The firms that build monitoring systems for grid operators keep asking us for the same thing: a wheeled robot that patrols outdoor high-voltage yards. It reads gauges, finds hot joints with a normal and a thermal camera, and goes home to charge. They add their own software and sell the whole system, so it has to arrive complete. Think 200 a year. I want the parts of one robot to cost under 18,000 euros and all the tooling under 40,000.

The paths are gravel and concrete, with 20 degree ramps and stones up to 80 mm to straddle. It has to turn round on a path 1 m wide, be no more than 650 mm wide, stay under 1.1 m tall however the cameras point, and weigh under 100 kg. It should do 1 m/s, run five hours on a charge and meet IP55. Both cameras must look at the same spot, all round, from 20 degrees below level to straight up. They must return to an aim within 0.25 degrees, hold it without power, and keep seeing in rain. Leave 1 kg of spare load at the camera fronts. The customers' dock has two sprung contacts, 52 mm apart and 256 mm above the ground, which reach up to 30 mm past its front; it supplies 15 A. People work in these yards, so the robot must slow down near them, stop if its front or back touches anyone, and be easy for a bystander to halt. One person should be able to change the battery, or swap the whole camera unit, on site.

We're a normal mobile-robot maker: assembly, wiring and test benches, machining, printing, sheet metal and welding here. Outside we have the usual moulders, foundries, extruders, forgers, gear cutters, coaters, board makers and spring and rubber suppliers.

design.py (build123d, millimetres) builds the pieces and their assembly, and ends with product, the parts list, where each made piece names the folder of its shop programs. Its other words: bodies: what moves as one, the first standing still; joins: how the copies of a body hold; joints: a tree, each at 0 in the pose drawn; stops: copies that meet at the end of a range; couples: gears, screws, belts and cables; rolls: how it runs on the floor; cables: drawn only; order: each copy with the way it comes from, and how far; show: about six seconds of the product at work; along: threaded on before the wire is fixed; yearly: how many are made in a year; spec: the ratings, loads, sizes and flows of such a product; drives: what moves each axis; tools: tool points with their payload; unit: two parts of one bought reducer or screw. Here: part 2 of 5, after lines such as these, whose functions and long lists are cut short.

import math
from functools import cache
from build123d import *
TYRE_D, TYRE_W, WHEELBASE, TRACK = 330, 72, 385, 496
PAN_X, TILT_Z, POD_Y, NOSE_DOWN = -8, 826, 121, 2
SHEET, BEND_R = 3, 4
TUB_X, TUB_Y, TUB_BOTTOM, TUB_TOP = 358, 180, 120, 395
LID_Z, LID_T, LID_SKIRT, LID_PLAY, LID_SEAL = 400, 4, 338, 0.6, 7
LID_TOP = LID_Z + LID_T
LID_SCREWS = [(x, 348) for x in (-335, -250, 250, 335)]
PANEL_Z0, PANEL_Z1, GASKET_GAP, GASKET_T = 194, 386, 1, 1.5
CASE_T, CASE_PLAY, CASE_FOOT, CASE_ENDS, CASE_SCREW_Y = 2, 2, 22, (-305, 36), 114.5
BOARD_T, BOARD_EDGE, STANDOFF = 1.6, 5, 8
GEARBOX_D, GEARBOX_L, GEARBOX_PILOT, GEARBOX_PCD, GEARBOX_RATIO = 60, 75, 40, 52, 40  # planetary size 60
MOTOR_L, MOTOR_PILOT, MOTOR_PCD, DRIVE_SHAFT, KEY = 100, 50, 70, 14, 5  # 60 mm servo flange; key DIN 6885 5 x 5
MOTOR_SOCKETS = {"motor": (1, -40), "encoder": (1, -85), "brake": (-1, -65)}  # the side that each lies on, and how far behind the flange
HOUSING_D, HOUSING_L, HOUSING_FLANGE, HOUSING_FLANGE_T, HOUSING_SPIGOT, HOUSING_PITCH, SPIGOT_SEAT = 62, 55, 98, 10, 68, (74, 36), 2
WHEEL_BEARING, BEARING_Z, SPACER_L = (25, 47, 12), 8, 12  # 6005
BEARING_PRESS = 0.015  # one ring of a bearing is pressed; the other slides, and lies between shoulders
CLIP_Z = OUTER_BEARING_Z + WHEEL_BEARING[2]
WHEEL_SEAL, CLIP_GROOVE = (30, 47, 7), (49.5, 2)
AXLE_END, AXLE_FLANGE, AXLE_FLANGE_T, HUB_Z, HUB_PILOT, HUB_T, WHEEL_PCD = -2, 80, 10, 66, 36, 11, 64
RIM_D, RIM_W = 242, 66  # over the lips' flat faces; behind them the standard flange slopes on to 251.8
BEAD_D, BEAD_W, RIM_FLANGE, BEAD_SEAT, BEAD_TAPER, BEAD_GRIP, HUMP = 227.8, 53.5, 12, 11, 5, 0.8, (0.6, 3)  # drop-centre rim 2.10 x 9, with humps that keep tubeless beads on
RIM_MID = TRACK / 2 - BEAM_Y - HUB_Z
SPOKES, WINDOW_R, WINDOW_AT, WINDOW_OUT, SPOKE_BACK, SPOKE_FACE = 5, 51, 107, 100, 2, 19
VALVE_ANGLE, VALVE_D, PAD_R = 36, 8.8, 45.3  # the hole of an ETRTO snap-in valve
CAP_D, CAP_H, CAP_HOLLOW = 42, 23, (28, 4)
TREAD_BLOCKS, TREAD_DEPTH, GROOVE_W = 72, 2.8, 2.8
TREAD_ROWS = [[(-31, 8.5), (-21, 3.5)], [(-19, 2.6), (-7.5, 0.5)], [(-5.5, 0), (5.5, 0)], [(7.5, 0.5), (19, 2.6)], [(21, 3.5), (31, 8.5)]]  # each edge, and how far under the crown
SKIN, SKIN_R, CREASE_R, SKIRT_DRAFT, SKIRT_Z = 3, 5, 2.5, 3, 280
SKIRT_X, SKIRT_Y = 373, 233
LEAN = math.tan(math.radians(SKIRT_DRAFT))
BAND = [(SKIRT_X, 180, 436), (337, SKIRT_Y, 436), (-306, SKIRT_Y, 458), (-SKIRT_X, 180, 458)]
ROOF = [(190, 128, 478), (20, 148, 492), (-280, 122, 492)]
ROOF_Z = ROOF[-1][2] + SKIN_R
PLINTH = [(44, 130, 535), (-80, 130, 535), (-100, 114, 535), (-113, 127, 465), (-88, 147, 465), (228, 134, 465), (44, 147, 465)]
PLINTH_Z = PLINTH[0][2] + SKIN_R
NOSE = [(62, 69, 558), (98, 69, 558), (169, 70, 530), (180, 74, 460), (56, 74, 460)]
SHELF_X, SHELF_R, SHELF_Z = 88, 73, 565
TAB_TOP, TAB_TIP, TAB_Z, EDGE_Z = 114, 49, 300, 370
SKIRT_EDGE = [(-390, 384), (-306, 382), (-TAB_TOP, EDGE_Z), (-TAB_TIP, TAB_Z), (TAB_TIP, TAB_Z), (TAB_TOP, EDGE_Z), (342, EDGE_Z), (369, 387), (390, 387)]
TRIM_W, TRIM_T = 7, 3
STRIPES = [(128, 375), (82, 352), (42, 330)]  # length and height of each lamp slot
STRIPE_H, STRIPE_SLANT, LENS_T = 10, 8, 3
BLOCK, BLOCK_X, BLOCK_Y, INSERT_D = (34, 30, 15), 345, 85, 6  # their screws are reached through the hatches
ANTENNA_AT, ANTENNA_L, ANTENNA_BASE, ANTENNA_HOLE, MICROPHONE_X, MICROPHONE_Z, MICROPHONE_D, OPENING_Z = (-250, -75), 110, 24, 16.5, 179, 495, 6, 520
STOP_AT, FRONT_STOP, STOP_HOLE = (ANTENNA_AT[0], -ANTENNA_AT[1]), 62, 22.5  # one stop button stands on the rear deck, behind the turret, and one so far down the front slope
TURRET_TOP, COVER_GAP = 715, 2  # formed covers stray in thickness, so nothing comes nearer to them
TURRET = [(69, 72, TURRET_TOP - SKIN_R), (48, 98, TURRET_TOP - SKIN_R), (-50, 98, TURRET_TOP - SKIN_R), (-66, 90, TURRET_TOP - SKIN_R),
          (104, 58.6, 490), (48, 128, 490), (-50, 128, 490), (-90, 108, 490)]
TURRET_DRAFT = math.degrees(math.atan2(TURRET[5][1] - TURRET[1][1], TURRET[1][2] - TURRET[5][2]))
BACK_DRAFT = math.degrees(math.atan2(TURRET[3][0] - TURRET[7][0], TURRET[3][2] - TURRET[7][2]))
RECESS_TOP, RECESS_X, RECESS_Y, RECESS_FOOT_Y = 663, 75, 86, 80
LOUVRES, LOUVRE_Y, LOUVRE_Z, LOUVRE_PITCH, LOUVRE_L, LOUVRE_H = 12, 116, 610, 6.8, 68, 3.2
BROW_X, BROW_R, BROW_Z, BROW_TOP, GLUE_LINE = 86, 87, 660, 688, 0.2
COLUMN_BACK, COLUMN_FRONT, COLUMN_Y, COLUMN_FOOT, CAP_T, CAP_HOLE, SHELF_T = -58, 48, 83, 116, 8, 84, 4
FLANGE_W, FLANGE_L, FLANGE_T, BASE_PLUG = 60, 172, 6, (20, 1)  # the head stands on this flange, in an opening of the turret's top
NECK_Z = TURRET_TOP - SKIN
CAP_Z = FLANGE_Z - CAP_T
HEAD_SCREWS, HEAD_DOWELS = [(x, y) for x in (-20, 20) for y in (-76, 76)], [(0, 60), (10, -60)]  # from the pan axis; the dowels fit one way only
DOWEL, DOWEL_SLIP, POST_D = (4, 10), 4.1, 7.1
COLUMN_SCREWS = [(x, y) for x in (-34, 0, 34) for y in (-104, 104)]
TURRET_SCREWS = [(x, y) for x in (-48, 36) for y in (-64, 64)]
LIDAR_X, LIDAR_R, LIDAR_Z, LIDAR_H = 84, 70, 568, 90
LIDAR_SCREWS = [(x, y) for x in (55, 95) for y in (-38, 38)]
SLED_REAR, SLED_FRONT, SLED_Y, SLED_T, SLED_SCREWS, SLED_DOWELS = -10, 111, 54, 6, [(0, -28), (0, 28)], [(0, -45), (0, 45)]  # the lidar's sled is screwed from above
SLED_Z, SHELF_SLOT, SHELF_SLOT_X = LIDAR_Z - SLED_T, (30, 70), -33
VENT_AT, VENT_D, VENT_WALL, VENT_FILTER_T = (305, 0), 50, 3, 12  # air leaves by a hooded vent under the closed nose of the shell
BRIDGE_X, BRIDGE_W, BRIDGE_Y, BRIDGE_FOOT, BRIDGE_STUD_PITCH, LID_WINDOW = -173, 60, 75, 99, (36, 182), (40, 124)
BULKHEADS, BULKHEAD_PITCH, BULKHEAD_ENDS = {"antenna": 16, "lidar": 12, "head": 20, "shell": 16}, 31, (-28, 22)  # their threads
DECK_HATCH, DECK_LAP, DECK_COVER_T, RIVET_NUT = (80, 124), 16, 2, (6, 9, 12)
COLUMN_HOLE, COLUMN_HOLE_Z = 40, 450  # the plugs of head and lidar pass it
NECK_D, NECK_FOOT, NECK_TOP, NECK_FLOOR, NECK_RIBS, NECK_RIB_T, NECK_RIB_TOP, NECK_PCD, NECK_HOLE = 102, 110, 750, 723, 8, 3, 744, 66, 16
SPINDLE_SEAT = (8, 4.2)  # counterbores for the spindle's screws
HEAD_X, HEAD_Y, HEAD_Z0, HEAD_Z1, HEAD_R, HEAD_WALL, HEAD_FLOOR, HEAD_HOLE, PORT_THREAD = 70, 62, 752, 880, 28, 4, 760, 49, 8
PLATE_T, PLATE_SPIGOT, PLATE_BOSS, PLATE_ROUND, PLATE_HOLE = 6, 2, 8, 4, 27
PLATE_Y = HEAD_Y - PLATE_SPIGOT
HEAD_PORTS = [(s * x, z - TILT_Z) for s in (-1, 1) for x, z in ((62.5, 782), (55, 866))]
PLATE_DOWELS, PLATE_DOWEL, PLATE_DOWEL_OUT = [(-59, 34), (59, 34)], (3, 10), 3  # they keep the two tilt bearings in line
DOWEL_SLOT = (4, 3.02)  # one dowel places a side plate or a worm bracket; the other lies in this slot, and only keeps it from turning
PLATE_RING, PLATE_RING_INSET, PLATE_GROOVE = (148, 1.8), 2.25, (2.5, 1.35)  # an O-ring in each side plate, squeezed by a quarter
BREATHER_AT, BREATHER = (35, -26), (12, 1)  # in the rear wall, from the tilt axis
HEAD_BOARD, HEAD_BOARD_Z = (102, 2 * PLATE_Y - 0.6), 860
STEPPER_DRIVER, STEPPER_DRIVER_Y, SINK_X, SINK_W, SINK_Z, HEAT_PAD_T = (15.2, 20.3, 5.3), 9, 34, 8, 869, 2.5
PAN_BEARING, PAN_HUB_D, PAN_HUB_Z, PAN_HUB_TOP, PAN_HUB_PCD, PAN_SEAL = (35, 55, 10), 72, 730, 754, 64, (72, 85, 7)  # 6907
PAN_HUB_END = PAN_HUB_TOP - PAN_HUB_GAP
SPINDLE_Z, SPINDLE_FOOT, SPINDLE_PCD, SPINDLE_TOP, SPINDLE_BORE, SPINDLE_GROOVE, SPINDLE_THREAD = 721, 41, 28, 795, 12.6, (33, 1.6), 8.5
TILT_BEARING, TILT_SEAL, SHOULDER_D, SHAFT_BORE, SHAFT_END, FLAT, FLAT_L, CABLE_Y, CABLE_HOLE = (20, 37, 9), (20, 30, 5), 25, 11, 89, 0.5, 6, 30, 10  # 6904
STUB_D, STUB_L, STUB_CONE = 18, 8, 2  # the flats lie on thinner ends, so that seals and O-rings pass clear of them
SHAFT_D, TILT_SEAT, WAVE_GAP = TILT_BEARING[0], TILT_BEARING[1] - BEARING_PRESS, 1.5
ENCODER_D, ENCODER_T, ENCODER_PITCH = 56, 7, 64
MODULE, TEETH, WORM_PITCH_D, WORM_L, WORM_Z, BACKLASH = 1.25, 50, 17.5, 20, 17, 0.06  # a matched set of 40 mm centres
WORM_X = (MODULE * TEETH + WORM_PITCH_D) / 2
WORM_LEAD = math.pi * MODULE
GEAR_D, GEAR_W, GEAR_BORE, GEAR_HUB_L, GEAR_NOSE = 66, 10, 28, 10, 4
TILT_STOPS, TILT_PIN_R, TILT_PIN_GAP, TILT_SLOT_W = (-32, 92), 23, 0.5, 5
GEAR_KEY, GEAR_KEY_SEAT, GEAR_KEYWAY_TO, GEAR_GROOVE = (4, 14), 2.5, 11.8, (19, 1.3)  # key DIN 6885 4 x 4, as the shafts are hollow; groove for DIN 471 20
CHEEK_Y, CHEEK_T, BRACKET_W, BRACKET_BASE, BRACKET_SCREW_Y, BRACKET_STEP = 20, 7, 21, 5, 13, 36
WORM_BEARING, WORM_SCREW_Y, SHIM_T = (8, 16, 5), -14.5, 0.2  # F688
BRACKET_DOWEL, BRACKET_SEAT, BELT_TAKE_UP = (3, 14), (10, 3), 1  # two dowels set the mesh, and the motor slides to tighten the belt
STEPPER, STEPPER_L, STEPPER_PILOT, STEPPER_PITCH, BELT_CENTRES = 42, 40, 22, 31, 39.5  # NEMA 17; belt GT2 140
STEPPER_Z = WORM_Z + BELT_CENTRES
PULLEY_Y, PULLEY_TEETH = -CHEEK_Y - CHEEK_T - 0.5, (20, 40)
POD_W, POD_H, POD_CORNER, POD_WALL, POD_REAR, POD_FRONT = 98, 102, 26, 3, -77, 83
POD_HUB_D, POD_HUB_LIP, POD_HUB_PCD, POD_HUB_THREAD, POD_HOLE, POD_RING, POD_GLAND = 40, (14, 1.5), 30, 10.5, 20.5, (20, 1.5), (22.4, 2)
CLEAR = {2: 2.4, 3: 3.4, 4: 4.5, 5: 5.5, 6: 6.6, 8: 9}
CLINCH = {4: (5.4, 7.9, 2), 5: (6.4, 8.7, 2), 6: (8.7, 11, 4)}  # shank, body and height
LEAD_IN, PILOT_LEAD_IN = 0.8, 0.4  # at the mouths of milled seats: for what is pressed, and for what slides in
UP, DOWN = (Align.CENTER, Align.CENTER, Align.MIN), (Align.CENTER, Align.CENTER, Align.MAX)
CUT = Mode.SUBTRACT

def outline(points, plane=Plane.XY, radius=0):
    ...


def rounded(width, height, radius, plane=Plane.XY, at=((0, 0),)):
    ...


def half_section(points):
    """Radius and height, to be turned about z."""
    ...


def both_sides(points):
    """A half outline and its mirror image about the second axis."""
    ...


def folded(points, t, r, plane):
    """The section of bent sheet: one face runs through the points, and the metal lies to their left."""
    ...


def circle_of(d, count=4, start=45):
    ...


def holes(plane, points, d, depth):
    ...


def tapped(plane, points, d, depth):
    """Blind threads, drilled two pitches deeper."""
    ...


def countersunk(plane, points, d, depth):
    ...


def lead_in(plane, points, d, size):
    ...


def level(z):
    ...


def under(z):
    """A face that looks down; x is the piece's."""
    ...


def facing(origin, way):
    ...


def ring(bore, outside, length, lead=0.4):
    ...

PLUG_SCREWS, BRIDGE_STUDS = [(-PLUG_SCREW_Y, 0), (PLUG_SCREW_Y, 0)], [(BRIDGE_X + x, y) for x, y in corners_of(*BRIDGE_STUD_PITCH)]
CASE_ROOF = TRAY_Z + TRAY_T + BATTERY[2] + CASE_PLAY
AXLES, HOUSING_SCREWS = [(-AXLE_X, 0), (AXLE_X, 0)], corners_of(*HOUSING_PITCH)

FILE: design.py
def make_bearing_housing():
    seat, barrel, flange, spigot = WHEEL_BEARING[1] / 2, HOUSING_D / 2, HOUSING_FLANGE / 2, HOUSING_SPIGOT / 2 - 0.03
    with BuildPart() as housing:
        revolve(half_section([(20.5, -1.8), (spigot - 0.5, -1.8), (spigot, -1.3), (spigot, 0), (flange - 0.5, 0), (flange, 0.5), (flange, HOUSING_FLANGE_T - 0.5), (flange - 0.5, HOUSING_FLANGE_T),
                              (barrel + 1, HOUSING_FLANGE_T), (barrel, HOUSING_FLANGE_T + 1), (barrel, HOUSING_L - 1), (barrel - 1, HOUSING_L),
                              (seat + 0.6, HOUSING_L), (seat, HOUSING_L - 1), (seat, BEARING_Z), (20.5, BEARING_Z)]), Axis.Z)
        holes(level(CLIP_Z + CLIP_GROOVE[1]), [(0, 0)], *CLIP_GROOVE)  # groove for DIN 472 47
        holes(level(HOUSING_FLANGE_T), HOUSING_SCREWS, 8, HOUSING_FLANGE_T)
    return housing.part


KEYWAY_TO, KEYWAY_END, RELIEF_Z, RELIEF_D, AXLE_BORE, AXLE_PITCH = 9.3, 27, 5.5, 22.8, 20, 1.5


def make_axle():
    journal, land, flange, pilot, bore = (WHEEL_BEARING[0] + BEARING_PRESS) / 2, WHEEL_SEAL[0] / 2, AXLE_FLANGE / 2, HUB_PILOT / 2 - 0.03, DRIVE_SHAFT / 2 + 0.01
    back, thread = HUB_Z - AXLE_FLANGE_T, WHEEL_BEARING[0] / 2
    with BuildPart() as axle:
        revolve(half_section([(bore + 0.5, AXLE_END), (thread - 1, AXLE_END), (thread, AXLE_END + 1), (thread, RELIEF_Z), (journal, BEARING_Z),
                              (journal, CLIP_Z), (land - 0.6, CLIP_Z), (land, CLIP_Z + 1.5), (land, back - 0.8), (land + 0.8, back),
                              (flange - 0.5, back), (flange, back + 0.5), (flange, HUB_Z - 0.5), (flange - 0.5, HUB_Z), (pilot, HUB_Z), (pilot, HUB_Z + 3.2), (pilot - 0.8, HUB_Z + 4),
                              (AXLE_BORE / 2, HUB_Z + 4), (AXLE_BORE / 2, KEYWAY_END), (bore, KEYWAY_END), (bore, AXLE_END + 0.5)]), Axis.Z)
        revolve(half_section([(RELIEF_D / 2, RELIEF_Z), (journal, RELIEF_Z), (journal, BEARING_Z), (RELIEF_D / 2, BEARING_Z)]), Axis.Z, mode=CUT)  # relief behind the M25 x 1.5 thread
        with Locations((KEYWAY_TO / 2, 0, AXLE_END)):
            Box(KEYWAY_TO, KEY + 0.02, KEYWAY_END - AXLE_END, align=UP, mode=CUT)
        holes(level(HUB_Z), circle_of(WHEEL_PCD, start=0), 8, AXLE_FLANGE_T)
    return axle.part


def make_plug(hole, length):
    """Rubber, a little over its hole's size."""
    with BuildPart() as plug:
        Cylinder(hole / 2 + 0.2, length, align=UP)
        chamfer(plug.edges().filter_by(GeomType.CIRCLE), 0.5)
    return plug.part


def make_inner_spacer():
    return ring(WHEEL_BEARING[0] + 0.2, 31, SPACER_L, 0.3)


def make_outer_spacer():
    return ring(41, WHEEL_BEARING[1] - 0.2, SPACER_L, 0.3)


def make_locknut():
    with BuildPart() as nut:
        revolve(half_section([(12.5, 0), (19, 0), (19, 5), (15.8, 7), (12.5, 7)]), Axis.Z)
        with PolarLocations(19, 4):
            Box(4, 5, 7, align=UP, mode=CUT)
    return nut.part


def make_gearbox():
    with BuildPart() as gearbox:
        Cylinder(GEARBOX_D / 2, GEARBOX_L - 20, align=DOWN)
        Cylinder(GEARBOX_PILOT / 2 - 0.01, 3, align=UP)
        extrude(rounded(GEARBOX_D, GEARBOX_D, 4, level(-GEARBOX_L)), 20)
        revolve(half_section([(0, 3), (8.6, 3), (8.6, -22), (18.2, -22), (18.2, -34), (6.2, -34), (6.2, -38), (15.2, -38), (15.2, -44), (13.2, -44), (13.2, -GEARBOX_L), (0, -GEARBOX_L)]), Axis.Z, mode=CUT)
        holes(under(-GEARBOX_L), [(0, 0)], MOTOR_PILOT + 0.04, 3.5)
        holes(level(0), circle_of(GEARBOX_PCD, start=0), 5, 10)
        holes(under(-GEARBOX_L), circle_of(MOTOR_PCD), 5, 12)
    return gearbox.part


def make_gearbox_output():
    with BuildPart() as output:
        revolve(half_section([(0, -25), (6.2, -25), (6.2, -34), (18, -34), (18, -22), (8.5, -22), (8.5, 5), (DRIVE_SHAFT / 2, 5), (DRIVE_SHAFT / 2, 34.5), (DRIVE_SHAFT / 2 - 0.5, 35), (0, 35)]), Axis.Z)
        extrude(rounded(KEY, 25, 2.4, Plane.YZ.offset(4), [(0, 20.5)]), KEY)
    return output.part


def make_gearbox_input():
    with BuildPart() as hub:
        revolve(half_section([(DRIVE_SHAFT / 2 + 0.01, 4), (13, 4), (13, 31), (15, 31), (15, 37), (6, 37), (6, 49.8), (0, 49.8), (0, 31), (DRIVE_SHAFT / 2 + 0.01, 31)]), Axis.Z)
        with Locations((KEYWAY_TO / 2, 0, 4)):
            Box(KEYWAY_TO, KEY + 0.02, 27, align=UP, mode=CUT)
    return hub.part


def make_wheel_motor():
    with BuildPart() as motor:
        extrude(rounded(GEARBOX_D, GEARBOX_D, 4), -MOTOR_L)
        holes(level(-8), circle_of(MOTOR_PCD + 4), 16, MOTOR_L)
        holes(level(0), circle_of(MOTOR_PCD), CLEAR[5], 8)
        Cylinder(MOTOR_PILOT / 2, 3, align=UP)
        holes(level(3), [(0, 0)], DRIVE_SHAFT + 0.2, 63)
        holes(level(-14), [(0, 0)], 30.6, 36)
        with Locations(*[(side * (GEARBOX_D / 2 + 5), 0, z) for side, z in MOTOR_SOCKETS.values()]):
            Box(10, 20, 18)  # keyed sockets
    return motor.part


def make_wheel_rotor():
    with BuildPart() as rotor:
        revolve(half_section([(0, -60), (DRIVE_SHAFT / 2, -60), (DRIVE_SHAFT / 2, 29.5), (DRIVE_SHAFT / 2 - 0.5, 30), (0, 30)]), Axis.Z)
        with Locations((0, 0, -14)):
            Cylinder(15, 36, align=DOWN)
        extrude(rounded(KEY, 20, 2.4, Plane.YZ.offset(4), [(0, 18)]), KEY)
    return rotor.part


RIM_BACK, RIM_FRONT = RIM_MID - RIM_W / 2, RIM_MID + RIM_W / 2
WELL_R = BEAD_D / 2 - 9.5  # deep enough to lever the bead over the lip


def spoke_window():
    """Drafted, and rounded toward the outer face."""
    with BuildPart() as window:
        with BuildSketch(Plane.XZ):
            with BuildLine():
                flank = Polyline((WINDOW_R + 4.6, SPOKE_FACE + 1), (0, SPOKE_FACE + 1), (0, SPOKE_BACK - 1), (WINDOW_R, SPOKE_BACK - 1), (WINDOW_R + 0.6, SPOKE_FACE - 6))
                TangentArc(flank @ 1, flank @ 0, tangent=flank % 1)
            make_face()
        revolve(axis=Axis.Z)
        with Locations((-WINDOW_AT, 0, SPOKE_BACK - 1)):
            Cone(WINDOW_OUT - 0.3, WINDOW_OUT + 0.7, SPOKE_FACE, align=UP, mode=Mode.INTERSECT)
    return Pos(WINDOW_AT, 0, 0) * window.part


def spokes_and_barrel():
    """The faces that stay as cast: outside from the hub's recess to the lip, and inside from the lip to the pad."""
    return ([(44, HUB_T), (47, SPOKE_FACE), (53, SPOKE_FACE), (104.5, SPOKE_FACE - 3), (107, SPOKE_FACE), (113, RIM_FRONT - 2)],
            [(109, RIM_BACK + 3), (108, RIM_BACK + 17), (WINDOW_OUT + 0.8, RIM_BACK + 22), (WINDOW_OUT, SPOKE_BACK), (46, SPOKE_BACK)])


FLANGE_R, BED_RADII = BEAD_D / 2 + RIM_FLANGE, (3.5, 2.5, 2, 2, 3)  # rounded at flange, heel, toe, hump and well


def on_seat(inward, grip=0):
    """A point of a bead seat, so far from its flange."""
    return (BEAD_D - grip) / 2 - inward * math.tan(math.radians(BEAD_TAPER)), BEAD_W / 2 - inward


def tyre_bed():
    """The corners of the rim's turned outside, from the outer lip to the inner one."""
    heel = BEAD_W / 2
    half = [(RIM_D / 2, RIM_W / 2), (FLANGE_R, heel + 4), (FLANGE_R, heel), on_seat(0), on_seat(BEAD_SEAT), (BEAD_D / 2 + HUMP[0], heel - BEAD_SEAT - HUMP[1]), (WELL_R, 9)]
    return [(r, RIM_MID + z) for r, z in half] + [(r, RIM_MID - z) for r, z in reversed(half)]


VALVE = Plane((*circle_of(2 * WELL_R, 1, VALVE_ANGLE)[0], RIM_MID), z_dir=(*circle_of(2, 1, VALVE_ANGLE)[0], 0))


def make_rim():
    front, back = spokes_and_barrel()
    bore = HUB_PILOT / 2
    with BuildPart() as rim:
        with BuildSketch(Plane.XZ) as section:
            add(outline([(bore + 0.6, 0), (bore, 0.6), (bore, HUB_T), *front, (115, RIM_FRONT), *tyre_bed(), (back[0][0] + 2.5, RIM_BACK), *back, (PAD_R, 0)]))
            for corner, radius in zip(tyre_bed()[2:], BED_RADII + BED_RADII[::-1]):
                fillet(section.vertices().sort_by_distance(corner)[0], radius)
        revolve(axis=Axis.Z)
        with PolarLocations(0, SPOKES, 180 / SPOKES):
            add(spoke_window(), mode=CUT)
        holes(level(HUB_T), circle_of(WHEEL_PCD, start=0), CLEAR[8], HUB_T)
        holes(VALVE.offset(1), [(0, 0)], VALVE_D, 8)
    return rim.part


def tread_outline(z, radius, stagger):
    """A ring of blocks."""
    pitch, half, root = 360 / TREAD_BLOCKS, math.degrees(GROOVE_W / TYRE_D), radius - TREAD_DEPTH
    corners = [(r, math.radians(pitch * (k + stagger) + a)) for k in range(TREAD_BLOCKS) for r, a in ((radius, -half), (root, 0), (radius, half))]
    return Wire.make_polygon([(r * math.cos(a), r * math.sin(a), z) for r, a in corners])


def make_tyre():
    heel, guard, wall = BED_RADII[1], (FLANGE_R + 0.3, RIM_W / 2), TYRE_W / 2
    with BuildPart() as tyre:
        for k, row in enumerate(TREAD_ROWS):
            add(Solid.make_loft([tread_outline(z, TYRE_D / 2 - drop, 0.3 * (k % 2)) for z, drop in row], ruled=True), clean=False)
        Cylinder(152, TYRE_W, mode=CUT)
        with BuildSketch(Plane.XZ):
            with BuildLine():
                Polyline((149, 20), (139, 27), (126, 22), on_seat(BEAD_SEAT - 1, BEAD_GRIP), on_seat(heel, BEAD_GRIP), (BEAD_D / 2 + heel, BEAD_W / 2), (guard[0], BEAD_W / 2), guard)
                ThreePointArc(guard, (138, wall), (153, 31.5))
                Line((153, 31.5), (156.5, 22))
                mirror(about=Plane.XZ)
                ThreePointArc((156.5, 22), (160.5, 0), (156.5, -22))
                ThreePointArc((149, 20), (151.5, 0), (149, -20))
            make_face()
        revolve(axis=Axis.Z)
    return tyre.part


def make_valve():
    with BuildPart() as valve:
        revolve(half_section([(0, 2.5), (6, 2.5), (6, 0.2), (VALVE_D / 2 + 0.3, 0.2), (VALVE_D / 2 + 0.3, -6), (VALVE_D / 2, -7), (VALVE_D / 2, -16), (3, -17), (3, -24), (0, -24)]), Axis.Z)
    return valve.part


def make_hub_cap():
    spigot, body = HUB_PILOT / 2 + 0.04, CAP_D / 2
    with BuildPart() as cap:
        revolve(half_section([(0, -6), (spigot - 0.5, -6), (spigot, -5), (spigot, 0), (body, 0), (body, 3), (body - 1.5, CAP_H - 3), (body - 4.5, CAP_H), (0, CAP_H)]), Axis.Z)
        holes(level(CAP_H - CAP_HOLLOW[1]), [(0, 0)], CAP_HOLLOW[0], 2 * CAP_H)
    return cap.part


# ---- Shell, turret and column
def faceted(corners, depth):
    """The body through these corners and their mirror images, grown by the rounding; depth is how far under the skin."""
    with BuildPart() as body:
        ConvexPolyhedron([(x, s * y, z) for x, y, z in corners for s in (-1, 1)])
        offset(amount=SKIN_R - depth, kind=Kind.ARC)
    return body.part


@cache
def deck_form(depth):
    band = [(x - math.copysign(LEAN * (z - SKIRT_Z), x), y - LEAN * (z - SKIRT_Z), z) for x, y, z in BAND]
    with BuildPart() as form:
        with BuildSketch(Plane.XZ.shift_origin((SHELF_X, 0, 0))) as drum:
            Polygon((0, 470), (SHELF_R + 3 - depth, 470), (SHELF_R - depth, SHELF_Z - depth), (0, SHELF_Z - depth), align=None)
            fillet(drum.vertices().group_by(Axis.Y)[-1].sort_by(Axis.X)[-1], SKIN_R - depth)
        revolve(axis=Axis((SHELF_X, 0, 0), (0, 0, 1)))
        for corners in (NOSE, PLINTH, [*[(x, y, SKIRT_Z) for x, y, _ in BAND], *band, *ROOF]):
            add(faceted(corners, depth))
            if not depth:
                fillet(form.edges(Select.NEW), CREASE_R)
    return form.part


def skirt_plane(depth, side=-1):
    """A flank of the shell, seen from outside; its sketch height is nearly z."""
    normal = Vector(0, side, LEAN).normalized()
    return Plane(Vector(0, side * (SKIRT_Y + LEAN * SKIRT_Z), 0) + normal * (SKIN_R - depth), (-side, 0, 0), normal)


def stripe_outline(length, z):
    return both_sides([(length / 2 - STRIPE_SLANT, z - STRIPE_H / 2), (length / 2, z + STRIPE_H / 2)])


def flank_plane(side, y, z, draft):
    """Slots in a flank slope down to the outside by its draft, and shed rain."""
    return Plane((0, side * y, z), (-side, 0, 0), Vector(0, side, 0).rotate(Axis.X, -side * draft))


def stripes(side):
    plane = flank_plane(side, SKIRT_Y, SKIRT_Z, SKIRT_DRAFT)
    return [outline(stripe_outline(length, z - SKIRT_Z), plane, 1.6) for length, z in STRIPES]


def deck_opening():
    corners = both_sides([(COLUMN_Y + 5, COLUMN_BACK - 5), (COLUMN_Y + 5, COLUMN_FRONT + 18), (58, COLUMN_FRONT + 18), (58, 116)])
    return outline([(x, y) for y, x in corners], level(OPENING_Z), 9)


DECK = Plane((BRIDGE_X, 0, ROOF_Z))
SLOPE = Vector(ROOF[0][0], 0, ROOF[0][2]) - (BAND[0][0] - LEAN * (BAND[0][2] - SKIRT_Z), 0, BAND[0][2])  # up the front of the roof
SLOPE_UP = Vector(SLOPE.Z, 0, -SLOPE.X).normalized()
STOPS = [Plane((*STOP_AT, ROOF_Z)), facing(Vector(ROOF[0][0], 0, ROOF[0][2]) - SLOPE.normalized() * FRONT_STOP + SLOPE_UP * SKIN_R, SLOPE_UP)]
DECK_SCREWS = [*[(s * (DECK_HATCH[0] + DECK_LAP) / 2, y) for s in (-1, 1) for y in (-54, 0, 54)], *[(0, s * (DECK_HATCH[1] + DECK_LAP) / 2) for s in (-1, 1)]]


def deck_hatch(lap=0, plane=Plane.XY):
    return rounded(*[size + 2 * lap for size in DECK_HATCH], 6 + lap, plane)


def make_deck_shell():
    with BuildPart() as deck:
        add(deck_form(0))
        add(deck_form(SKIN), mode=CUT)
        extrude(outline([*SKIRT_EDGE, (390, 250), (-390, 250)], Plane.XZ), 260, both=True, mode=CUT)
        for stripe in stripes(-1) + stripes(1):
            extrude(stripe, 20, both=True, mode=CUT)
        extrude(deck_opening(), SHELF_Z - OPENING_Z, mode=CUT)
        extrude(deck_hatch(0, DECK), 2 * SKIN, both=True, mode=CUT)
        holes(DECK.offset(1), DECK_SCREWS, RIVET_NUT[0], 8)
        holes(level(ROOF_Z + 1), [ANTENNA_AT], ANTENNA_HOLE, 8)
        for stop in STOPS:
            holes(stop.offset(1), [(0, 0)], STOP_HOLE, 8)
        holes(Plane.YZ.offset(MICROPHONE_X + 3), [(0, MICROPHONE_Z)], MICROPHONE_D, 10)
    return deck.part


def make_deck_cover():
    with BuildPart() as cover:
        extrude(deck_hatch(DECK_LAP), DECK_COVER_T)
        holes(level(DECK_COVER_T), DECK_SCREWS, CLEAR[4], DECK_COVER_T)
    return cover.part


def make_deck_gasket():
    """The rivet nuts' heads stop the squeeze at a third."""
    with BuildPart() as gasket:
        extrude(deck_hatch(DECK_LAP), GASKET_T)
        extrude(deck_hatch(), GASKET_T, mode=CUT)
        holes(level(GASKET_T), DECK_SCREWS, RIVET_NUT[1] + 0.4, GASKET_T)
    return gasket.part


def make_rivet_nut():
    """As set, with its fold under the skin."""
    shank, head, length = RIVET_NUT[0] / 2, RIVET_NUT[1] / 2, RIVET_NUT[2]
    with BuildPart() as nut:
        revolve(half_section([(2, GASKET_GAP), (head, GASKET_GAP), (head, 0), (shank, 0), (shank, -SKIN), (head, -SKIN), (head, -SKIN - 1), (shank, -SKIN - 1.5),
                              (shank, -length), (0, -length), (0, 1 - length), (2, 1 - length)]), Axis.Z)
    return nut.part


def make_edge_trim():
    lower = [(SKIRT_EDGE[1][0] + 8, SKIRT_EDGE[1][1] - 0.5), *SKIRT_EDGE[2:6], (332, EDGE_Z)]
    inward = [(0, 1), (0.45, 1), (0.45, 1), (-0.45, 1), (-0.45, 1), (0, 1)]
    with BuildPart() as trim:
        extrude(outline([*lower, *[(x + u * TRIM_W, z + v * TRIM_W) for (x, z), (u, v) in zip(lower, inward)][::-1]], radius=1), TRIM_T)
    return trim.part


def make_lamp_lens():
    with BuildPart() as lens:
        extrude(outline(both_sides([(28, STRIPES[-1][1] - 12), (84, STRIPES[0][1] + 12)]), radius=3), LENS_T)
    return lens.part


def make_side_lamp():
    with BuildPart() as lamp:
        extrude(outline(both_sides([(22, STRIPES[-1][1] - 8), (72, STRIPES[0][1] + 8)]), radius=3), 5)
    return lamp.part


BLOCK_FACE = SKIRT_X + (SKIN_R - SKIN) * math.hypot(1, LEAN) - LEAN * (LID_TOP - SKIRT_Z) - BLOCK_X


def make_shell_block():
    with BuildPart() as block:
        extrude(outline([(BLOCK_FACE - BLOCK[0], 0), (BLOCK_FACE, 0), (BLOCK_FACE - LEAN * BLOCK[2], BLOCK[2]), (BLOCK_FACE - BLOCK[0], BLOCK[2])], Plane.XZ), BLOCK[1] / 2, both=True)
        holes(level(BLOCK[2]), [(0, 0)], INSERT_D, BLOCK[2])
    return block.part


@cache
def turret_form(depth):
    return faceted(TURRET, depth)


def recess():
    """Square to the turret's back."""
    corners = [(RECESS_FOOT_Y, 495), (RECESS_FOOT_Y, SHELF_Z - 10), (LIDAR_R + 1, SHELF_Z + 6), (RECESS_FOOT_Y, SHELF_Z + 26), (RECESS_Y - 1, SHELF_Z + 52), (RECESS_Y, RECESS_TOP)]
    plane = Plane((RECESS_X, 0, RECESS_TOP), (0, 1, 0), Vector(1, 0, 0).rotate(Axis.Y, BACK_DRAFT))
    return outline(both_sides([(y, z - RECESS_TOP) for y, z in corners]), plane, 9)


def louvres(side):
    return rounded(LOUVRE_L, LOUVRE_H, 1.55, flank_plane(side, LOUVRE_Y, LOUVRE_Z, TURRET_DRAFT), [(0, k * LOUVRE_PITCH) for k in range(LOUVRES)])


def turret_edge():
    (x0, _, z0), (x1, _, z1) = PLINTH[0], PLINTH[5]
    return [(-120, PLINTH_Z + COVER_GAP), (x0 + 2, PLINTH_Z + COVER_GAP), (x1 + 2, PLINTH_Z + COVER_GAP + z1 - z0)]


def flange_outline(gap=0, plane=Plane.XY):
    with BuildSketch(plane) as flange:
        Circle(NECK_FOOT / 2 + gap)
        Rectangle(FLANGE_W + 2 * gap, FLANGE_L + 2 * gap)
        fillet(flange.vertices().filter_by(lambda v: abs(v.Y) > 1), 8)
    return flange.sketch


def flange_opening():
    return flange_outline(COVER_GAP, Plane((PAN_X, 0, TURRET_TOP + 1)))


def make_turret_cover():
    with BuildPart() as turret:
        add(turret_form(0))
        add(turret_form(SKIN), mode=CUT)
        extrude(outline([*turret_edge(), (turret_edge()[-1][0], 450), (-120, 450)], Plane.XZ), 150, both=True, mode=CUT)
        extrude(recess(), 60, both=True, mode=CUT)
        for side in (-1, 1):
            extrude(louvres(side), 40, both=True, mode=CUT)
        extrude(flange_opening(), -6, mode=CUT)
        holes(level(TURRET_TOP + 1), TURRET_SCREWS, CLEAR[5], 6)
    return turret.part


def make_brow():
    with BuildPart() as brow:
        for z, r in ((BROW_Z, BROW_R), (BROW_TOP - 8, BROW_R - 2), (BROW_TOP, BROW_R - 20)):
            with BuildSketch(level(z)):
                with BuildLine():
                    nose = ThreePointArc((BROW_X - 6, -BROW_R + 1), (BROW_X + r, 0), (BROW_X - 6, BROW_R - 1))
                    Polyline(nose @ 1, (55, BROW_R - 1), (55, 1 - BROW_R), nose @ 0)
                make_face()
        loft(ruled=True)
        add(turret_form(-GLUE_LINE), mode=CUT)
    return brow.part


def make_antenna():
    sleeve = 2 * ANTENNA_BASE
    with BuildPart() as antenna:
        revolve(half_section([(0, ANTENNA_BASE), (8.5, ANTENNA_BASE), (8.5, sleeve), (7.5, sleeve + 1), (5, ANTENNA_L - 2), (3.5, ANTENNA_L), (0, ANTENNA_L)]), Axis.Z)
    return antenna.part


def make_antenna_base():
    with BuildPart() as base:
        revolve(half_section([(0, -16), (8, -16), (8, 0), (11, 0), (11, 6), (8, 9), (8, ANTENNA_BASE), (0, ANTENNA_BASE)]), Axis.Z)
    return base.part


def make_microphone():
    with BuildPart() as microphone:
        boot = MICROPHONE_D / 2 + 0.3
        revolve(half_section([(0, 0), (boot - 0.6, 0), (boot, -0.6), (boot, -3.4), (boot + 1, -3.4), (boot + 1, -12), (0, -12)]), Axis.Z)  # its rubber boot
    return microphone.part


def make_lidar():
    with BuildPart() as lidar:
        for z, height in ((0, 17), (LIDAR_H - 15, 15)):
            with BuildSketch(level(z)):
                Circle(LIDAR_R)
                Rectangle(70, 2 * LIDAR_R, align=(Align.MAX, Align.CENTER))
            extrude(amount=height)
        with Locations((-42, 0, 0)):
            Box(56, 2 * LIDAR_R, LIDAR_H, align=UP)
        fillet(lidar.edges().filter_by(Axis.Y).filter_by(lambda e: abs(e.center().X + 14) < 0.1), 12)
        with Locations((0, 0, 17)):
            Cone(LIDAR_R - 6, LIDAR_R - 16, LIDAR_H - 32, align=UP)  # the scanning window
        holes(under(0), [(x - LIDAR_X, y) for x, y in LIDAR_SCREWS], 5, 10)
    return lidar.part


BLOCKS = [(x, y) for x in (BLOCK_X, -BLOCK_X) for y in (-BLOCK_Y, BLOCK_Y)]

def make_top_plate():
    y = TUB_Y + LID_PLAY
    with BuildPart() as lid:
        extrude(folded([(-y, LID_SKIRT), (-y, LID_Z), (y, LID_Z), (y, LID_SKIRT)], LID_T, 5, Plane.YZ), TUB_X - 4, both=True)
        with Locations((0, 0, LID_Z)):
            Box(2 * TUB_X, 2 * TUB_Y - 10, LID_T, align=UP)
        holes(Plane.XZ.offset(200), LID_SCREWS, CLEAR[5], 400)
        holes(level(LID_TOP), [VENT_AT], VENT_D + 0.3, LID_T)
        extrude(rounded(*LID_WINDOW, 3, level(LID_Z), [(BRIDGE_X, 0)]), LID_T, mode=CUT)
        holes(level(LID_TOP), COLUMN_SCREWS, CLINCH[6][0], LID_T)
        holes(level(LID_TOP), BLOCKS, CLEAR[5], LID_T)
    return lid.part


def make_tape_frame(length, width):
    with BuildPart() as seal:
        Box(length, width, LID_SEAL, align=DOWN)
        Box(length - 2 * LID_SEAL, width - 2 * LID_SEAL, LID_SEAL, align=DOWN, mode=CUT)
    return seal.part


def make_roof_vent():
    """An upstand under a hood, which stands on four posts."""
    shank = VENT_D / 2
    with BuildPart() as vent:
        revolve(half_section([(shank - VENT_WALL, -14), (shank, -14), (shank, 0), (shank + 6, 0), (shank + 6, 3), (shank, 3), (shank, 18), (shank - VENT_WALL, 18)]), Axis.Z)
        with Locations((0, 0, 17)), PolarLocations(shank - VENT_WALL / 2, 4):
            Box(2, 4, 10, align=UP)
        revolve(half_section([(0, 26), (shank + 9, 26), (shank + 9, 9), (shank + 12, 9), (shank + 12, 26), (shank + 9, 29), (0, 29)]), Axis.Z)
    return vent.part


def make_vent_filter():
    with BuildPart() as pad:
        Cylinder(VENT_D / 2 - VENT_WALL, VENT_FILTER_T, align=UP)
    return pad.part


BULKHEAD_AT = {name: (BRIDGE_X, BULKHEAD_PITCH * (k - 1.5)) for k, name in enumerate(BULKHEADS)}


def make_connector_bridge():
    """It stands on the battery's case, level with the walls, so that the top plate seals on it too."""
    foot, top = CASE_ROOF + CASE_T, TUB_TOP - SHEET
    with BuildPart() as bridge:
        extrude(folded(both_sides([(-BRIDGE_FOOT, foot), (-BRIDGE_Y, foot), (-BRIDGE_Y, top)]), SHEET, BEND_R, Plane.YZ.offset(BRIDGE_X)), BRIDGE_W / 2, both=True)
        holes(level(foot + SHEET), BRIDGE_STUDS, CLEAR[4], SHEET)
        for name, d in BULKHEADS.items():
            holes(level(TUB_TOP), [BULKHEAD_AT[name]], d + 0.3, SHEET)
    return bridge.part


def make_bulkhead(d):
    shank, body, flange, (low, high) = d / 2, d / 2 - 1, d / 2 + 2.5, BULKHEAD_ENDS
    with BuildPart() as connector:
        revolve(half_section([(0, low), (body, low), (body, -12), (shank, -12), (shank, 0), (flange, 0), (flange, 3), (body, 3), (body, high), (0, high)]), Axis.Z)
    return connector.part


COLUMN_REAR = facing((COLUMN_BACK, 0, COLUMN_HOLE_Z), (-1, 0, 0))


def make_column():
    knee = LID_TOP + 14
    with BuildPart() as column:
        extrude(folded([(COLUMN_FRONT, COLUMN_Y), (COLUMN_BACK, COLUMN_Y), (COLUMN_BACK, -COLUMN_Y), (COLUMN_FRONT, -COLUMN_Y)], SHEET, BEND_R, level(knee)), CAP_Z - knee, dir=(0, 0, 1))
        extrude(folded([(COLUMN_Y - SHEET, knee), (COLUMN_Y - SHEET, LID_TOP), (COLUMN_FOOT, LID_TOP)], SHEET, BEND_R, Plane.YZ.offset(COLUMN_BACK + 12)), COLUMN_FRONT - COLUMN_BACK - 12, dir=(1, 0, 0))
        mirror(about=Plane.XZ)
        extrude(rounded(40, 60, 8, Plane.XZ, [(-12, 648)]), COLUMN_Y, both=True, mode=CUT)  # air to the louvres
        holes(level(LID_TOP + SHEET), COLUMN_SCREWS, CLEAR[6], SHEET)
        holes(COLUMN_REAR, [(0, 0)], COLUMN_HOLE, SHEET)
    return column.part


def from_pan_axis(points):
    return [(PAN_X + x, y) for x, y in points]


def make_column_cap():
    with BuildPart() as cap:
        extrude(rounded(COLUMN_FRONT - COLUMN_BACK, 2 * COLUMN_Y, BEND_R + SHEET, at=[((COLUMN_FRONT + COLUMN_BACK) / 2, 0)]), CAP_T)
        holes(level(CAP_T), [(PAN_X, 0)], CAP_HOLE, CAP_T)
        holes(level(CAP_T), from_pan_axis(HEAD_SCREWS), 6, CAP_T)
        holes(level(CAP_T), from_pan_axis(HEAD_DOWELS), DOWEL[0], CAP_T)
        holes(level(CAP_T), TURRET_SCREWS, POST_D, CAP_T)
    return cap.part


def make_lidar_shelf():
    inside = COLUMN_Y - SHEET
    with BuildPart() as shelf:
        extrude(outline([(x, y) for y, x in both_sides([(inside, COLUMN_BACK + SHEET), (inside, COLUMN_FRONT), (SLED_Y, COLUMN_FRONT), (SLED_Y, SLED_FRONT)])], radius=5), -SHELF_T)
        extrude(rounded(*SHELF_SLOT, 8, at=[(SHELF_SLOT_X, 0)]), -SHELF_T, mode=CUT)
        holes(level(0), SLED_SCREWS, CLINCH[5][0], SHELF_T)
        holes(level(0), SLED_DOWELS, DOWEL[0], SHELF_T)
    return shelf.part


def make_lidar_sled():
    with BuildPart() as sled:
        extrude(rounded(SLED_FRONT - SLED_REAR, 2 * SLED_Y, 5, at=[((SLED_FRONT + SLED_REAR) / 2, 0)]), SLED_T)
        countersunk(under(0), LIDAR_SCREWS, 5, SLED_T)
        holes(level(SLED_T), SLED_SCREWS, CLEAR[5], SLED_T)
        holes(level(SLED_T), SLED_DOWELS, DOWEL_SLIP, SLED_T)
    return sled.part


# ---- Pan and tilt
BASE_SCREWS, BASE_DOWELS = circle_of(NECK_PCD), circle_of(NECK_PCD, 2, 0)


def make_head_flange():
    with BuildPart() as flange:
        extrude(flange_outline(), FLANGE_T)
        holes(level(FLANGE_T), HEAD_SCREWS + BASE_SCREWS, CLEAR[6], FLANGE_T)
        holes(level(FLANGE_T), HEAD_DOWELS + BASE_DOWELS, DOWEL_SLIP, FLANGE_T)
        holes(level(FLANGE_T), [(0, 0)], BASE_PLUG[0], FLANGE_T)  # M20 x 1, for the connector
    return flange.part


def make_base_connector():
    with BuildPart() as connector:
        revolve(half_section([(0, -24), (11, -24), (11, 0), (BASE_PLUG[0] / 2, 0), (BASE_PLUG[0] / 2, FLANGE_T), (0, FLANGE_T)]), Axis.Z)
        add(Pos(0, 0, -5) * make_nut(18, 25, 5))
    return connector.part


def neck_bays():
    with BuildSketch(level(NECK_Z)) as bays:
        Circle(NECK_FOOT / 2 + 12)
        Circle(NECK_D / 2, mode=CUT)
        with PolarLocations(NECK_FOOT / 2, NECK_RIBS, 180 / NECK_RIBS):
            Rectangle(30, NECK_RIB_T, mode=CUT)
        fillet(bays.vertices().filter_by(lambda v: math.hypot(v.X, v.Y) < NECK_FOOT / 2), 3.2)  # the cutter's round
    return bays.sketch


def make_pan_base():
    """The bays are cut out of a cone, and leave tapering gussets."""
    neck, foot, seal = NECK_D / 2 - 0.2, NECK_FOOT / 2, PAN_SEAL[1] / 2
    with BuildPart() as base:
        revolve(half_section([(NECK_HOLE / 2, NECK_Z), (foot, NECK_Z), (foot, TURRET_TOP), (neck, NECK_RIB_TOP), (neck, NECK_TOP - 0.5), (neck - 0.5, NECK_TOP),
                              (seal + 0.5, NECK_TOP), (seal, NECK_TOP - 0.8), (seal, NECK_TOP - PAN_SEAL[2]), (40, NECK_TOP - PAN_SEAL[2]), (40, NECK_FLOOR),
                              (SPINDLE_FOOT / 2, NECK_FLOOR), (SPINDLE_FOOT / 2, SPINDLE_Z), (NECK_HOLE / 2, SPINDLE_Z)]), Axis.Z)
        extrude(neck_bays(), NECK_RIB_TOP - NECK_Z, mode=CUT)
        holes(level(NECK_FLOOR), BASE_SCREWS, 6, NECK_FLOOR - NECK_Z)
        holes(level(NECK_FLOOR), BASE_DOWELS, DOWEL[0], NECK_FLOOR - NECK_Z)
        holes(level(SPINDLE_Z), circle_of(SPINDLE_PCD, start=0), CLEAR[4], SPINDLE_Z - NECK_Z)
        holes(under(NECK_Z), circle_of(SPINDLE_PCD, start=0), *SPINDLE_SEAT)
    return base.part


PAN_BEARING_Z = PAN_HUB_TOP - 2 * PAN_BEARING[2]
GEAR_SEAT, GEAR_TOP = WORM_Z - GEAR_W / 2 - GEAR_NOSE, WORM_Z + GEAR_W / 2 + GEAR_HUB_L
GEAR_KEY_Z = (GEAR_SEAT + GEAR_TOP) / 2


def key_outline(z, tight=0.02):
    """On the floor of its P9 seat, which faces -x."""
    with BuildSketch(Plane((GEAR_KEY_SEAT - SHAFT_D / 2, 0, z), (0, 0, 1), (-1, 0, 0))) as slot:
        SlotOverall(GEAR_KEY[1], GEAR_KEY[0] - tight)
    return slot.sketch


def make_wheel_key():
    with BuildPart() as key:
        extrude(key_outline(0, 0), GEAR_KEY[0])
    return key.part


def make_pan_spindle():
    foot, journal, collar, stem, bore = SPINDLE_FOOT / 2 - 0.02, (PAN_BEARING[0] + BEARING_PRESS) / 2, SHOULDER_D / 2, SHAFT_D / 2 - 0.01, SPINDLE_BORE / 2
    with BuildPart() as spindle:
        revolve(half_section([(bore, SPINDLE_Z), (foot - 0.6, SPINDLE_Z), (foot, SPINDLE_Z + 0.6), (foot, PAN_BEARING_Z), (journal, PAN_BEARING_Z), (journal, PAN_HUB_TOP + 3.4), (journal - 0.6, PAN_HUB_TOP + 4),
                              (collar, PAN_HUB_TOP + 4), (collar, HEAD_FLOOR + GEAR_SEAT - 0.4), (collar - 0.4, HEAD_FLOOR + GEAR_SEAT), (stem, HEAD_FLOOR + GEAR_SEAT), (stem, SPINDLE_TOP - 0.6), (stem - 0.6, SPINDLE_TOP), (bore, SPINDLE_TOP)]), Axis.Z)
        with Locations((0, 0, PAN_HUB_TOP)):
            add(ring(SPINDLE_GROOVE[0], SPINDLE_FOOT, SPINDLE_GROOVE[1], 0), mode=CUT)  # groove for DIN 471 35
        with Locations((0, 0, HEAD_FLOOR + GEAR_TOP)):
            add(ring(GEAR_GROOVE[0], SPINDLE_FOOT, GEAR_GROOVE[1], 0), mode=CUT)
        extrude(key_outline(HEAD_FLOOR + GEAR_KEY_Z), GEAR_KEY[0], mode=CUT)
        tapped(under(SPINDLE_Z), circle_of(SPINDLE_PCD, start=0), 4, SPINDLE_THREAD)
    return spindle.part


def make_pan_hub():
    outside, seat = PAN_HUB_D / 2 - 0.02, PAN_BEARING[1] / 2
    with BuildPart() as hub:
        revolve(half_section([(24.5, PAN_HUB_Z), (outside - 0.4, PAN_HUB_Z), (outside, PAN_HUB_Z + 1.2), (outside, PAN_HUB_END - 0.4), (outside - 0.4, PAN_HUB_END),
                              (seat + 0.5, PAN_HUB_END), (seat, PAN_HUB_END - 0.5), (seat, PAN_BEARING_Z), (24.5, PAN_BEARING_Z)]), Axis.Z)
        holes(level(PAN_HUB_END), circle_of(PAN_HUB_PCD), CLEAR[4], PAN_HUB_END - PAN_HUB_Z)
    return hub.part


def head_outline(plane, inset=0):
    return rounded(2 * (HEAD_X - inset), HEAD_Z1 - HEAD_Z0 - 2 * inset, HEAD_R - inset, plane, [(0, (HEAD_Z0 + HEAD_Z1) / 2 - TILT_Z)])


def head_section():
    """The extrusion, with two bosses for screws, two slotted corners for the board, and two ribs that cool its drivers."""
    x, floor, roof, slot = HEAD_X - HEAD_WALL, HEAD_FLOOR - TILT_Z, HEAD_Z1 - HEAD_WALL - TILT_Z, HEAD_BOARD_Z - TILT_Z
    low, edge, rib = HEAD_PORTS[0][1], HEAD_BOARD[0] / 2, SINK_Z - TILT_Z
    with BuildSketch(Plane.XZ) as section:
        add(head_outline(Plane.XY))
        add(outline(both_sides([(55, floor), (x, floor + 11), (x, low - 6), (59, low - 3), (59, low + 3), (x, low + 6), (x, slot - 6), (edge - 3, slot - 2.5), (edge - 3, slot - 0.1), (edge + 0.3, slot - 0.1),
                                (edge + 0.3, slot + BOARD_T + 0.3), (edge - 3, slot + BOARD_T + 0.3), (edge - 3, roof),
                                (SINK_X + SINK_W / 2, roof), (SINK_X + SINK_W / 2, rib), (SINK_X - SINK_W / 2, rib), (SINK_X - SINK_W / 2, roof)]), radius=0.5), mode=CUT)
    return section.sketch


BRACKET_SCREWS, BRACKET_DOWELS = ([(WORM_X, -y), (WORM_X, y)] for y in (BRACKET_SCREW_Y, CHEEK_Y + CHEEK_T / 2))
BRACKET_DOWEL_DEPTH = BRACKET_DOWEL[1] - (HEAD_FLOOR - HEAD_Z0) + 1
ENCODER_SCREWS = [(0, -ENCODER_PITCH / 2), (0, ENCODER_PITCH / 2)]
BODY_DOWEL_DEPTH, PLATE_DOWEL_DEPTH = PLATE_DOWEL[1] - PLATE_DOWEL_OUT + 1, PLATE_DOWEL_OUT + 1
BREATHER_FACE = facing((-HEAD_X, *BREATHER_AT), (-1, 0, 0))


def bracket_holes(plane, side, depth):
    screws, dowels = ([(side * x, y) for x, y in points] for points in (BRACKET_SCREWS, BRACKET_DOWELS))
    holes(plane, screws, CLEAR[4], depth)
    holes(plane, screws, *BRACKET_SEAT)
    holes(plane, dowels, BRACKET_DOWEL[0], depth)


def make_head_body():
    """Both ends, and the floor under the worm bracket, are milled true to the hub's seat."""
    bottom, recess = HEAD_Z0 - TILT_Z, PAN_HUB_TOP - TILT_Z
    with BuildPart() as body:
        extrude(head_section(), HEAD_Y, both=True)
        holes(under(bottom), [(0, 0)], PAN_HUB_D + 0.04, recess - bottom)
        lead_in(under(bottom), [(0, 0)], PAN_HUB_D + 0.04, PILOT_LEAD_IN)
        holes(under(bottom), [(0, 0)], HEAD_HOLE, HEAD_FLOOR - HEAD_Z0)
        holes(under(recess), circle_of(PAN_HUB_PCD), 4, HEAD_FLOOR - PAN_HUB_TOP)
        countersunk(under(recess), ENCODER_SCREWS, 3, HEAD_FLOOR - PAN_HUB_TOP)
        bracket_holes(under(bottom), 1, HEAD_FLOOR - HEAD_Z0)
        holes(BREATHER_FACE, [(0, 0)], BREATHER[0], HEAD_WALL)  # M12 x 1
        for side in (-1, 1):
            end = Plane((0, side * HEAD_Y, 0), (-side, 0, 0), (0, side, 0))
            tapped(end, HEAD_PORTS, 3, PORT_THREAD)
            holes(end, PLATE_DOWELS, PLATE_DOWEL[0], BODY_DOWEL_DEPTH)
    return body.part


def make_breather():
    with BuildPart() as vent:
        revolve(half_section([(4, -7), (BREATHER[0] / 2, -7), (BREATHER[0] / 2, 0), (8, 0), (8, 6), (7, 7), (0, 7), (0, 4), (4, 4)]), Axis.Z)
        add(make_nut(BREATHER[0], 17, 3))
    return vent.part


def plate_groove():
    with BuildSketch(level(PLATE_SPIGOT)) as groove:
        add(head_outline(Plane.XY, PLATE_RING_INSET - PLATE_GROOVE[0] / 2))
        add(head_outline(Plane.XY, PLATE_RING_INSET + PLATE_GROOVE[0] / 2), mode=CUT)
    return groove.sketch


def dowel_slot(z, at, rotation=0):
    with BuildSketch(level(z)) as slot:
        with Locations(at):
            SlotOverall(*DOWEL_SLOT, rotation=rotation)
    return slot.sketch


def make_plate_ring():
    path = head_outline(Plane.XY, PLATE_RING_INSET).wire()
    with BuildPart() as o_ring:
        with BuildSketch(facing(path @ 0, path % 0)):
            Circle(PLATE_RING[1] / 2)
        sweep(path=path)
    return o_ring.part


def side_plate(boss):
    """z runs outward from the inner mounting face."""
    top = PLATE_SPIGOT + PLATE_T
    x, floor, roof = HEAD_X - HEAD_WALL - 0.3, HEAD_FLOOR - TILT_Z + 0.3, SINK_Z - TILT_Z - 0.5
    extrude(head_outline(level(PLATE_SPIGOT)), PLATE_T)
    fillet(edges().group_by(Axis.Z)[-1], PLATE_ROUND)
    extrude(outline(both_sides([(46, floor), (46, -36), (x, -36), (x, 27), (46, 27), (46, roof)]), radius=7), PLATE_SPIGOT)
    extrude(rounded(boss, ENCODER_D - 2, 26), -PLATE_BOSS)
    holes(under(-PLATE_BOSS), [(0, 0)], TILT_SEAT, TILT_BEARING[2])
    holes(level(top), [(0, 0)], PLATE_HOLE, top)
    holes(level(top), [(0, 0)], TILT_SEAL[1], TILT_SEAL[2])
    lead_in(under(-PLATE_BOSS), [(0, 0)], TILT_SEAT, LEAD_IN)
    lead_in(level(top), [(0, 0)], TILT_SEAL[1], LEAD_IN)
    extrude(plate_groove(), PLATE_GROOVE[1], mode=CUT)
    holes(under(PLATE_SPIGOT), [(x, -y) for x, y in PLATE_DOWELS[:1]], PLATE_DOWEL[0], PLATE_DOWEL_DEPTH)
    extrude(dowel_slot(PLATE_SPIGOT, PLATE_DOWELS[1]), PLATE_DOWEL_DEPTH, mode=CUT)
    countersunk(level(top), HEAD_PORTS, 3, PLATE_T)
    return level(top)


TILT_PIN_Z = WORM_Z - GEAR_W / 2 - TILT_PIN_GAP - DOWEL[1]


def make_drive_side_plate():
    with BuildPart() as plate:
        bracket_holes(side_plate(ENCODER_D - 2), -1, PLATE_SPIGOT + PLATE_T)
        holes(under(-PLATE_BOSS), [(0, -TILT_PIN_R)], DOWEL[0], PLATE_BOSS)
    return plate.part


def make_encoder_side_plate():
    with BuildPart() as plate:
        countersunk(side_plate(ENCODER_PITCH + 10), [(y, x) for x, y in ENCODER_SCREWS], 3, PLATE_SPIGOT + PLATE_T + PLATE_BOSS)
    return plate.part


SHAFT_SHOULDERS = (GEAR_TOP - PLATE_Y, PLATE_Y - PLATE_BOSS - WAVE_GAP)
POD_HUB_Y = POD_Y - POD_W / 2 + POD_WALL
SHAFT_FLATS = [side * (SHAFT_END - STUB_L / 2) for side in (-1, 1)]
POD_HUB_L, POD_SCREW_Z = SHAFT_END + POD_HUB_LIP[1] - POD_HUB_Y, SHAFT_FLATS[1] - POD_HUB_Y


def make_tilt_shaft():
    journal, stub, collar, (a, b) = SHAFT_D / 2 - 0.005, STUB_D / 2 - 0.01, SHOULDER_D / 2, SHAFT_SHOULDERS
    end = [(journal, SHAFT_END - STUB_L - STUB_CONE), (stub, SHAFT_END - STUB_L), (stub, SHAFT_END - 0.4), (stub - 0.4, SHAFT_END), (SHAFT_BORE / 2, SHAFT_END)]
    with BuildPart() as shaft:
        revolve(half_section([*[(r, -z) for r, z in reversed(end)], (journal, a), (collar - 0.4, a), (collar, a + 0.4), (collar, b - 0.4), (collar - 0.4, b), (journal, b), *end]), Axis.Z)
        with Locations(*[(-STUB_D / 2, 0, z) for z in SHAFT_FLATS]):
            Box(2 * FLAT, STUB_D, FLAT_L, mode=CUT)
        extrude(key_outline(GEAR_KEY_Z - PLATE_Y), GEAR_KEY[0], mode=CUT)
        holes(facing((0, -collar, CABLE_Y), (0, -1, 0)), [(0, 0)], CABLE_HOLE, collar)  # the cameras' cables enter here
    return shaft.part


def make_cable_bush():
    hole = CABLE_HOLE / 2 + 0.1
    with BuildPart() as bush:
        revolve(half_section([(hole - 1, 1), (hole + 1, 1), (hole + 1, 0), (hole, 0), (hole, -6), (hole - 0.5, -7), (hole - 1, -7)]), Axis.Z)
    return bush.part


def motor_slots(plane):
    with BuildSketch(plane) as slots:
        with Locations((0, STEPPER_Z)):
            SlotCenterToCenter(2 * BELT_TAKE_UP, STEPPER_PILOT + 0.1, rotation=90)
            with GridLocations(STEPPER_PITCH, STEPPER_PITCH, 2, 2):
                SlotCenterToCenter(2 * BELT_TAKE_UP, CLEAR[3], rotation=90)
    return slots.sketch


def make_worm_bracket():
    outside, half = CHEEK_Y + CHEEK_T, BRACKET_W / 2
    motor_face = Plane((WORM_X, -outside, 0), (1, 0, 0), (0, -1, 0))
    with BuildPart() as bracket:
        with Locations((WORM_X, 0, 0)):
            Box(BRACKET_W, 2 * outside, WORM_Z + half + 1, align=UP)
        extrude(rounded(2 * CHEEK_Y, 40, 3.2, Plane.YZ.offset(WORM_X), [(0, BRACKET_BASE + 20)]), half, both=True, mode=CUT)
        extrude(outline(both_sides([(half, WORM_Z), (half, BRACKET_STEP), (STEPPER / 2 - 0.5, BRACKET_STEP), (STEPPER / 2 - 0.5, STEPPER_Z + 20.5)]), motor_face), -CHEEK_T)
        holes(motor_face, [(0, WORM_Z)], WORM_BEARING[1], 2 * outside)  # H7
        for side in (-1, 1):
            lead_in(facing((WORM_X, side * CHEEK_Y, WORM_Z), (0, -side, 0)), [(0, 0)], WORM_BEARING[1], PILOT_LEAD_IN)
        extrude(motor_slots(motor_face), -CHEEK_T, mode=CUT)
        holes(under(0), BRACKET_SCREWS, 4, BRACKET_BASE)
        holes(under(0), [(x, -y) for x, y in BRACKET_DOWELS[:1]], BRACKET_DOWEL[0], BRACKET_DOWEL_DEPTH)
        extrude(dowel_slot(0, BRACKET_DOWELS[1], 90), BRACKET_DOWEL_DEPTH, mode=CUT)
    return bracket.part


PRESSURE = math.radians(20)
WORM_END, WORM_HUB_D, WORM_TIP, WORM_ROOT = CHEEK_Y - 1 - SHIM_T, 14, WORM_PITCH_D / 2 + MODULE, WORM_PITCH_D / 2 - 1.2 * MODULE


def worm_blank():
    tip, bore = WORM_TIP, WORM_BEARING[0] / 2
    half = [(bore, WORM_END), (5.2, WORM_END), (5.2, WORM_END - 0.8), (WORM_HUB_D / 2, WORM_END - 0.8), (WORM_HUB_D / 2, WORM_L / 2), (tip - 1, WORM_L / 2), (tip, WORM_L / 2 - 1)]
    with BuildPart() as blank:
        revolve(half_section(half + [(r, -z) for r, z in reversed(half)]), Axis.Z)
    return blank.part


def make_worm():
    flank = [(r, WORM_LEAD / 4 + (r - WORM_PITCH_D / 2) * math.tan(PRESSURE)) for r in (WORM_ROOT, WORM_TIP + 0.3)]
    with BuildPart() as worm:
        add(worm_blank())
        groove = Solid.sweep(half_section(flank + [(r, -z) for r, z in reversed(flank)]).face(), Wire([Edge.make_helix(WORM_LEAD, WORM_LEAD, WORM_PITCH_D / 2)]), is_frenet=True)
        for turn in range(-4, 3):
            add(Pos(0, 0, (turn + 0.5) * WORM_LEAD) * groove, mode=CUT)
        holes(facing((WORM_HUB_D / 2, 0, WORM_SCREW_Y), (1, 0, 0)), [(0, 0)], 3, WORM_HUB_D / 2)
    return worm.part


WORM_SHAFT_ENDS, PULLEY_SCREW = (PULLEY_Y - 15, CHEEK_Y + 5), 12
WORM_SHAFT_FLATS, WORM_FLAT = (PULLEY_Y - PULLEY_SCREW, WORM_SCREW_Y), (0.5, 5)


def make_worm_shaft():
    with BuildPart() as shaft:
        with Locations((0, 0, WORM_SHAFT_ENDS[0])):
            Cylinder(WORM_BEARING[0] / 2 - 0.005, WORM_SHAFT_ENDS[1] - WORM_SHAFT_ENDS[0], align=UP)
        chamfer(shaft.edges().filter_by(GeomType.CIRCLE), 0.4)
        with Locations(*[(WORM_BEARING[0] / 2, 0, z) for z in WORM_SHAFT_FLATS]):
            Box(2 * WORM_FLAT[0], 8, WORM_FLAT[1], mode=CUT)
    return shaft.part


def gap_section(z):
    """What the worm's thread sweeps out of the wheel at this height, as it rolls on the pitch circle."""
    pitch, lean = MODULE * TEETH / 2, math.tan(PRESSURE)

    def flank(x, side):
        r = math.hypot(WORM_X - x, z)
        y = side * ((WORM_LEAD / 2 + BACKLASH) / 2 - (r - WORM_PITCH_D / 2) * lean) + MODULE / 2 * math.asin(z / r)
        contact = (pitch - x) / (side * lean * (WORM_X - x) / r + MODULE / 2 * z / r ** 2)
        return Vector(x, contact).rotate(Axis.Z, math.degrees((y - contact) / pitch))

    root, tip = WORM_X - math.sqrt((WORM_TIP + 0.7) ** 2 - z ** 2), GEAR_D / 2 + 0.1
    with BuildSketch(level(z)) as section:
        with BuildLine():
            rise = ThreePointArc(*[flank(x, -1) for x in (root, (root + tip) / 2, tip)])
            fall = ThreePointArc(*[flank(x, 1) for x in (tip, (root + tip) / 2, root)])
            Line(rise @ 1, fall @ 0)
            Line(fall @ 1, rise @ 0)
        make_face()
    return section.sketch


def tooth_gap():
    with BuildPart() as gap:
        loft([gap_section(k * (GEAR_W / 4 + 0.1)) for k in range(-2, 3)])
    return gap.part


def make_worm_wheel():
    bore, rim, half, gap = GEAR_BORE / 2 + 0.02, GEAR_D / 2, GEAR_W / 2, tooth_gap()
    with BuildPart() as wheel:
        revolve(half_section([(bore, 0.5 - half), (bore + 0.5, -half), (rim, -half), (rim, half), (bore, half)]), Axis.Z)
        Torus(WORM_X, WORM_PITCH_D / 2 - MODULE, mode=CUT)  # the throat
        with PolarLocations(0, TEETH, 180 / TEETH):
            add(gap, mode=CUT)
    return wheel.part


SLIP_TOP = GEAR_TOP - WORM_Z
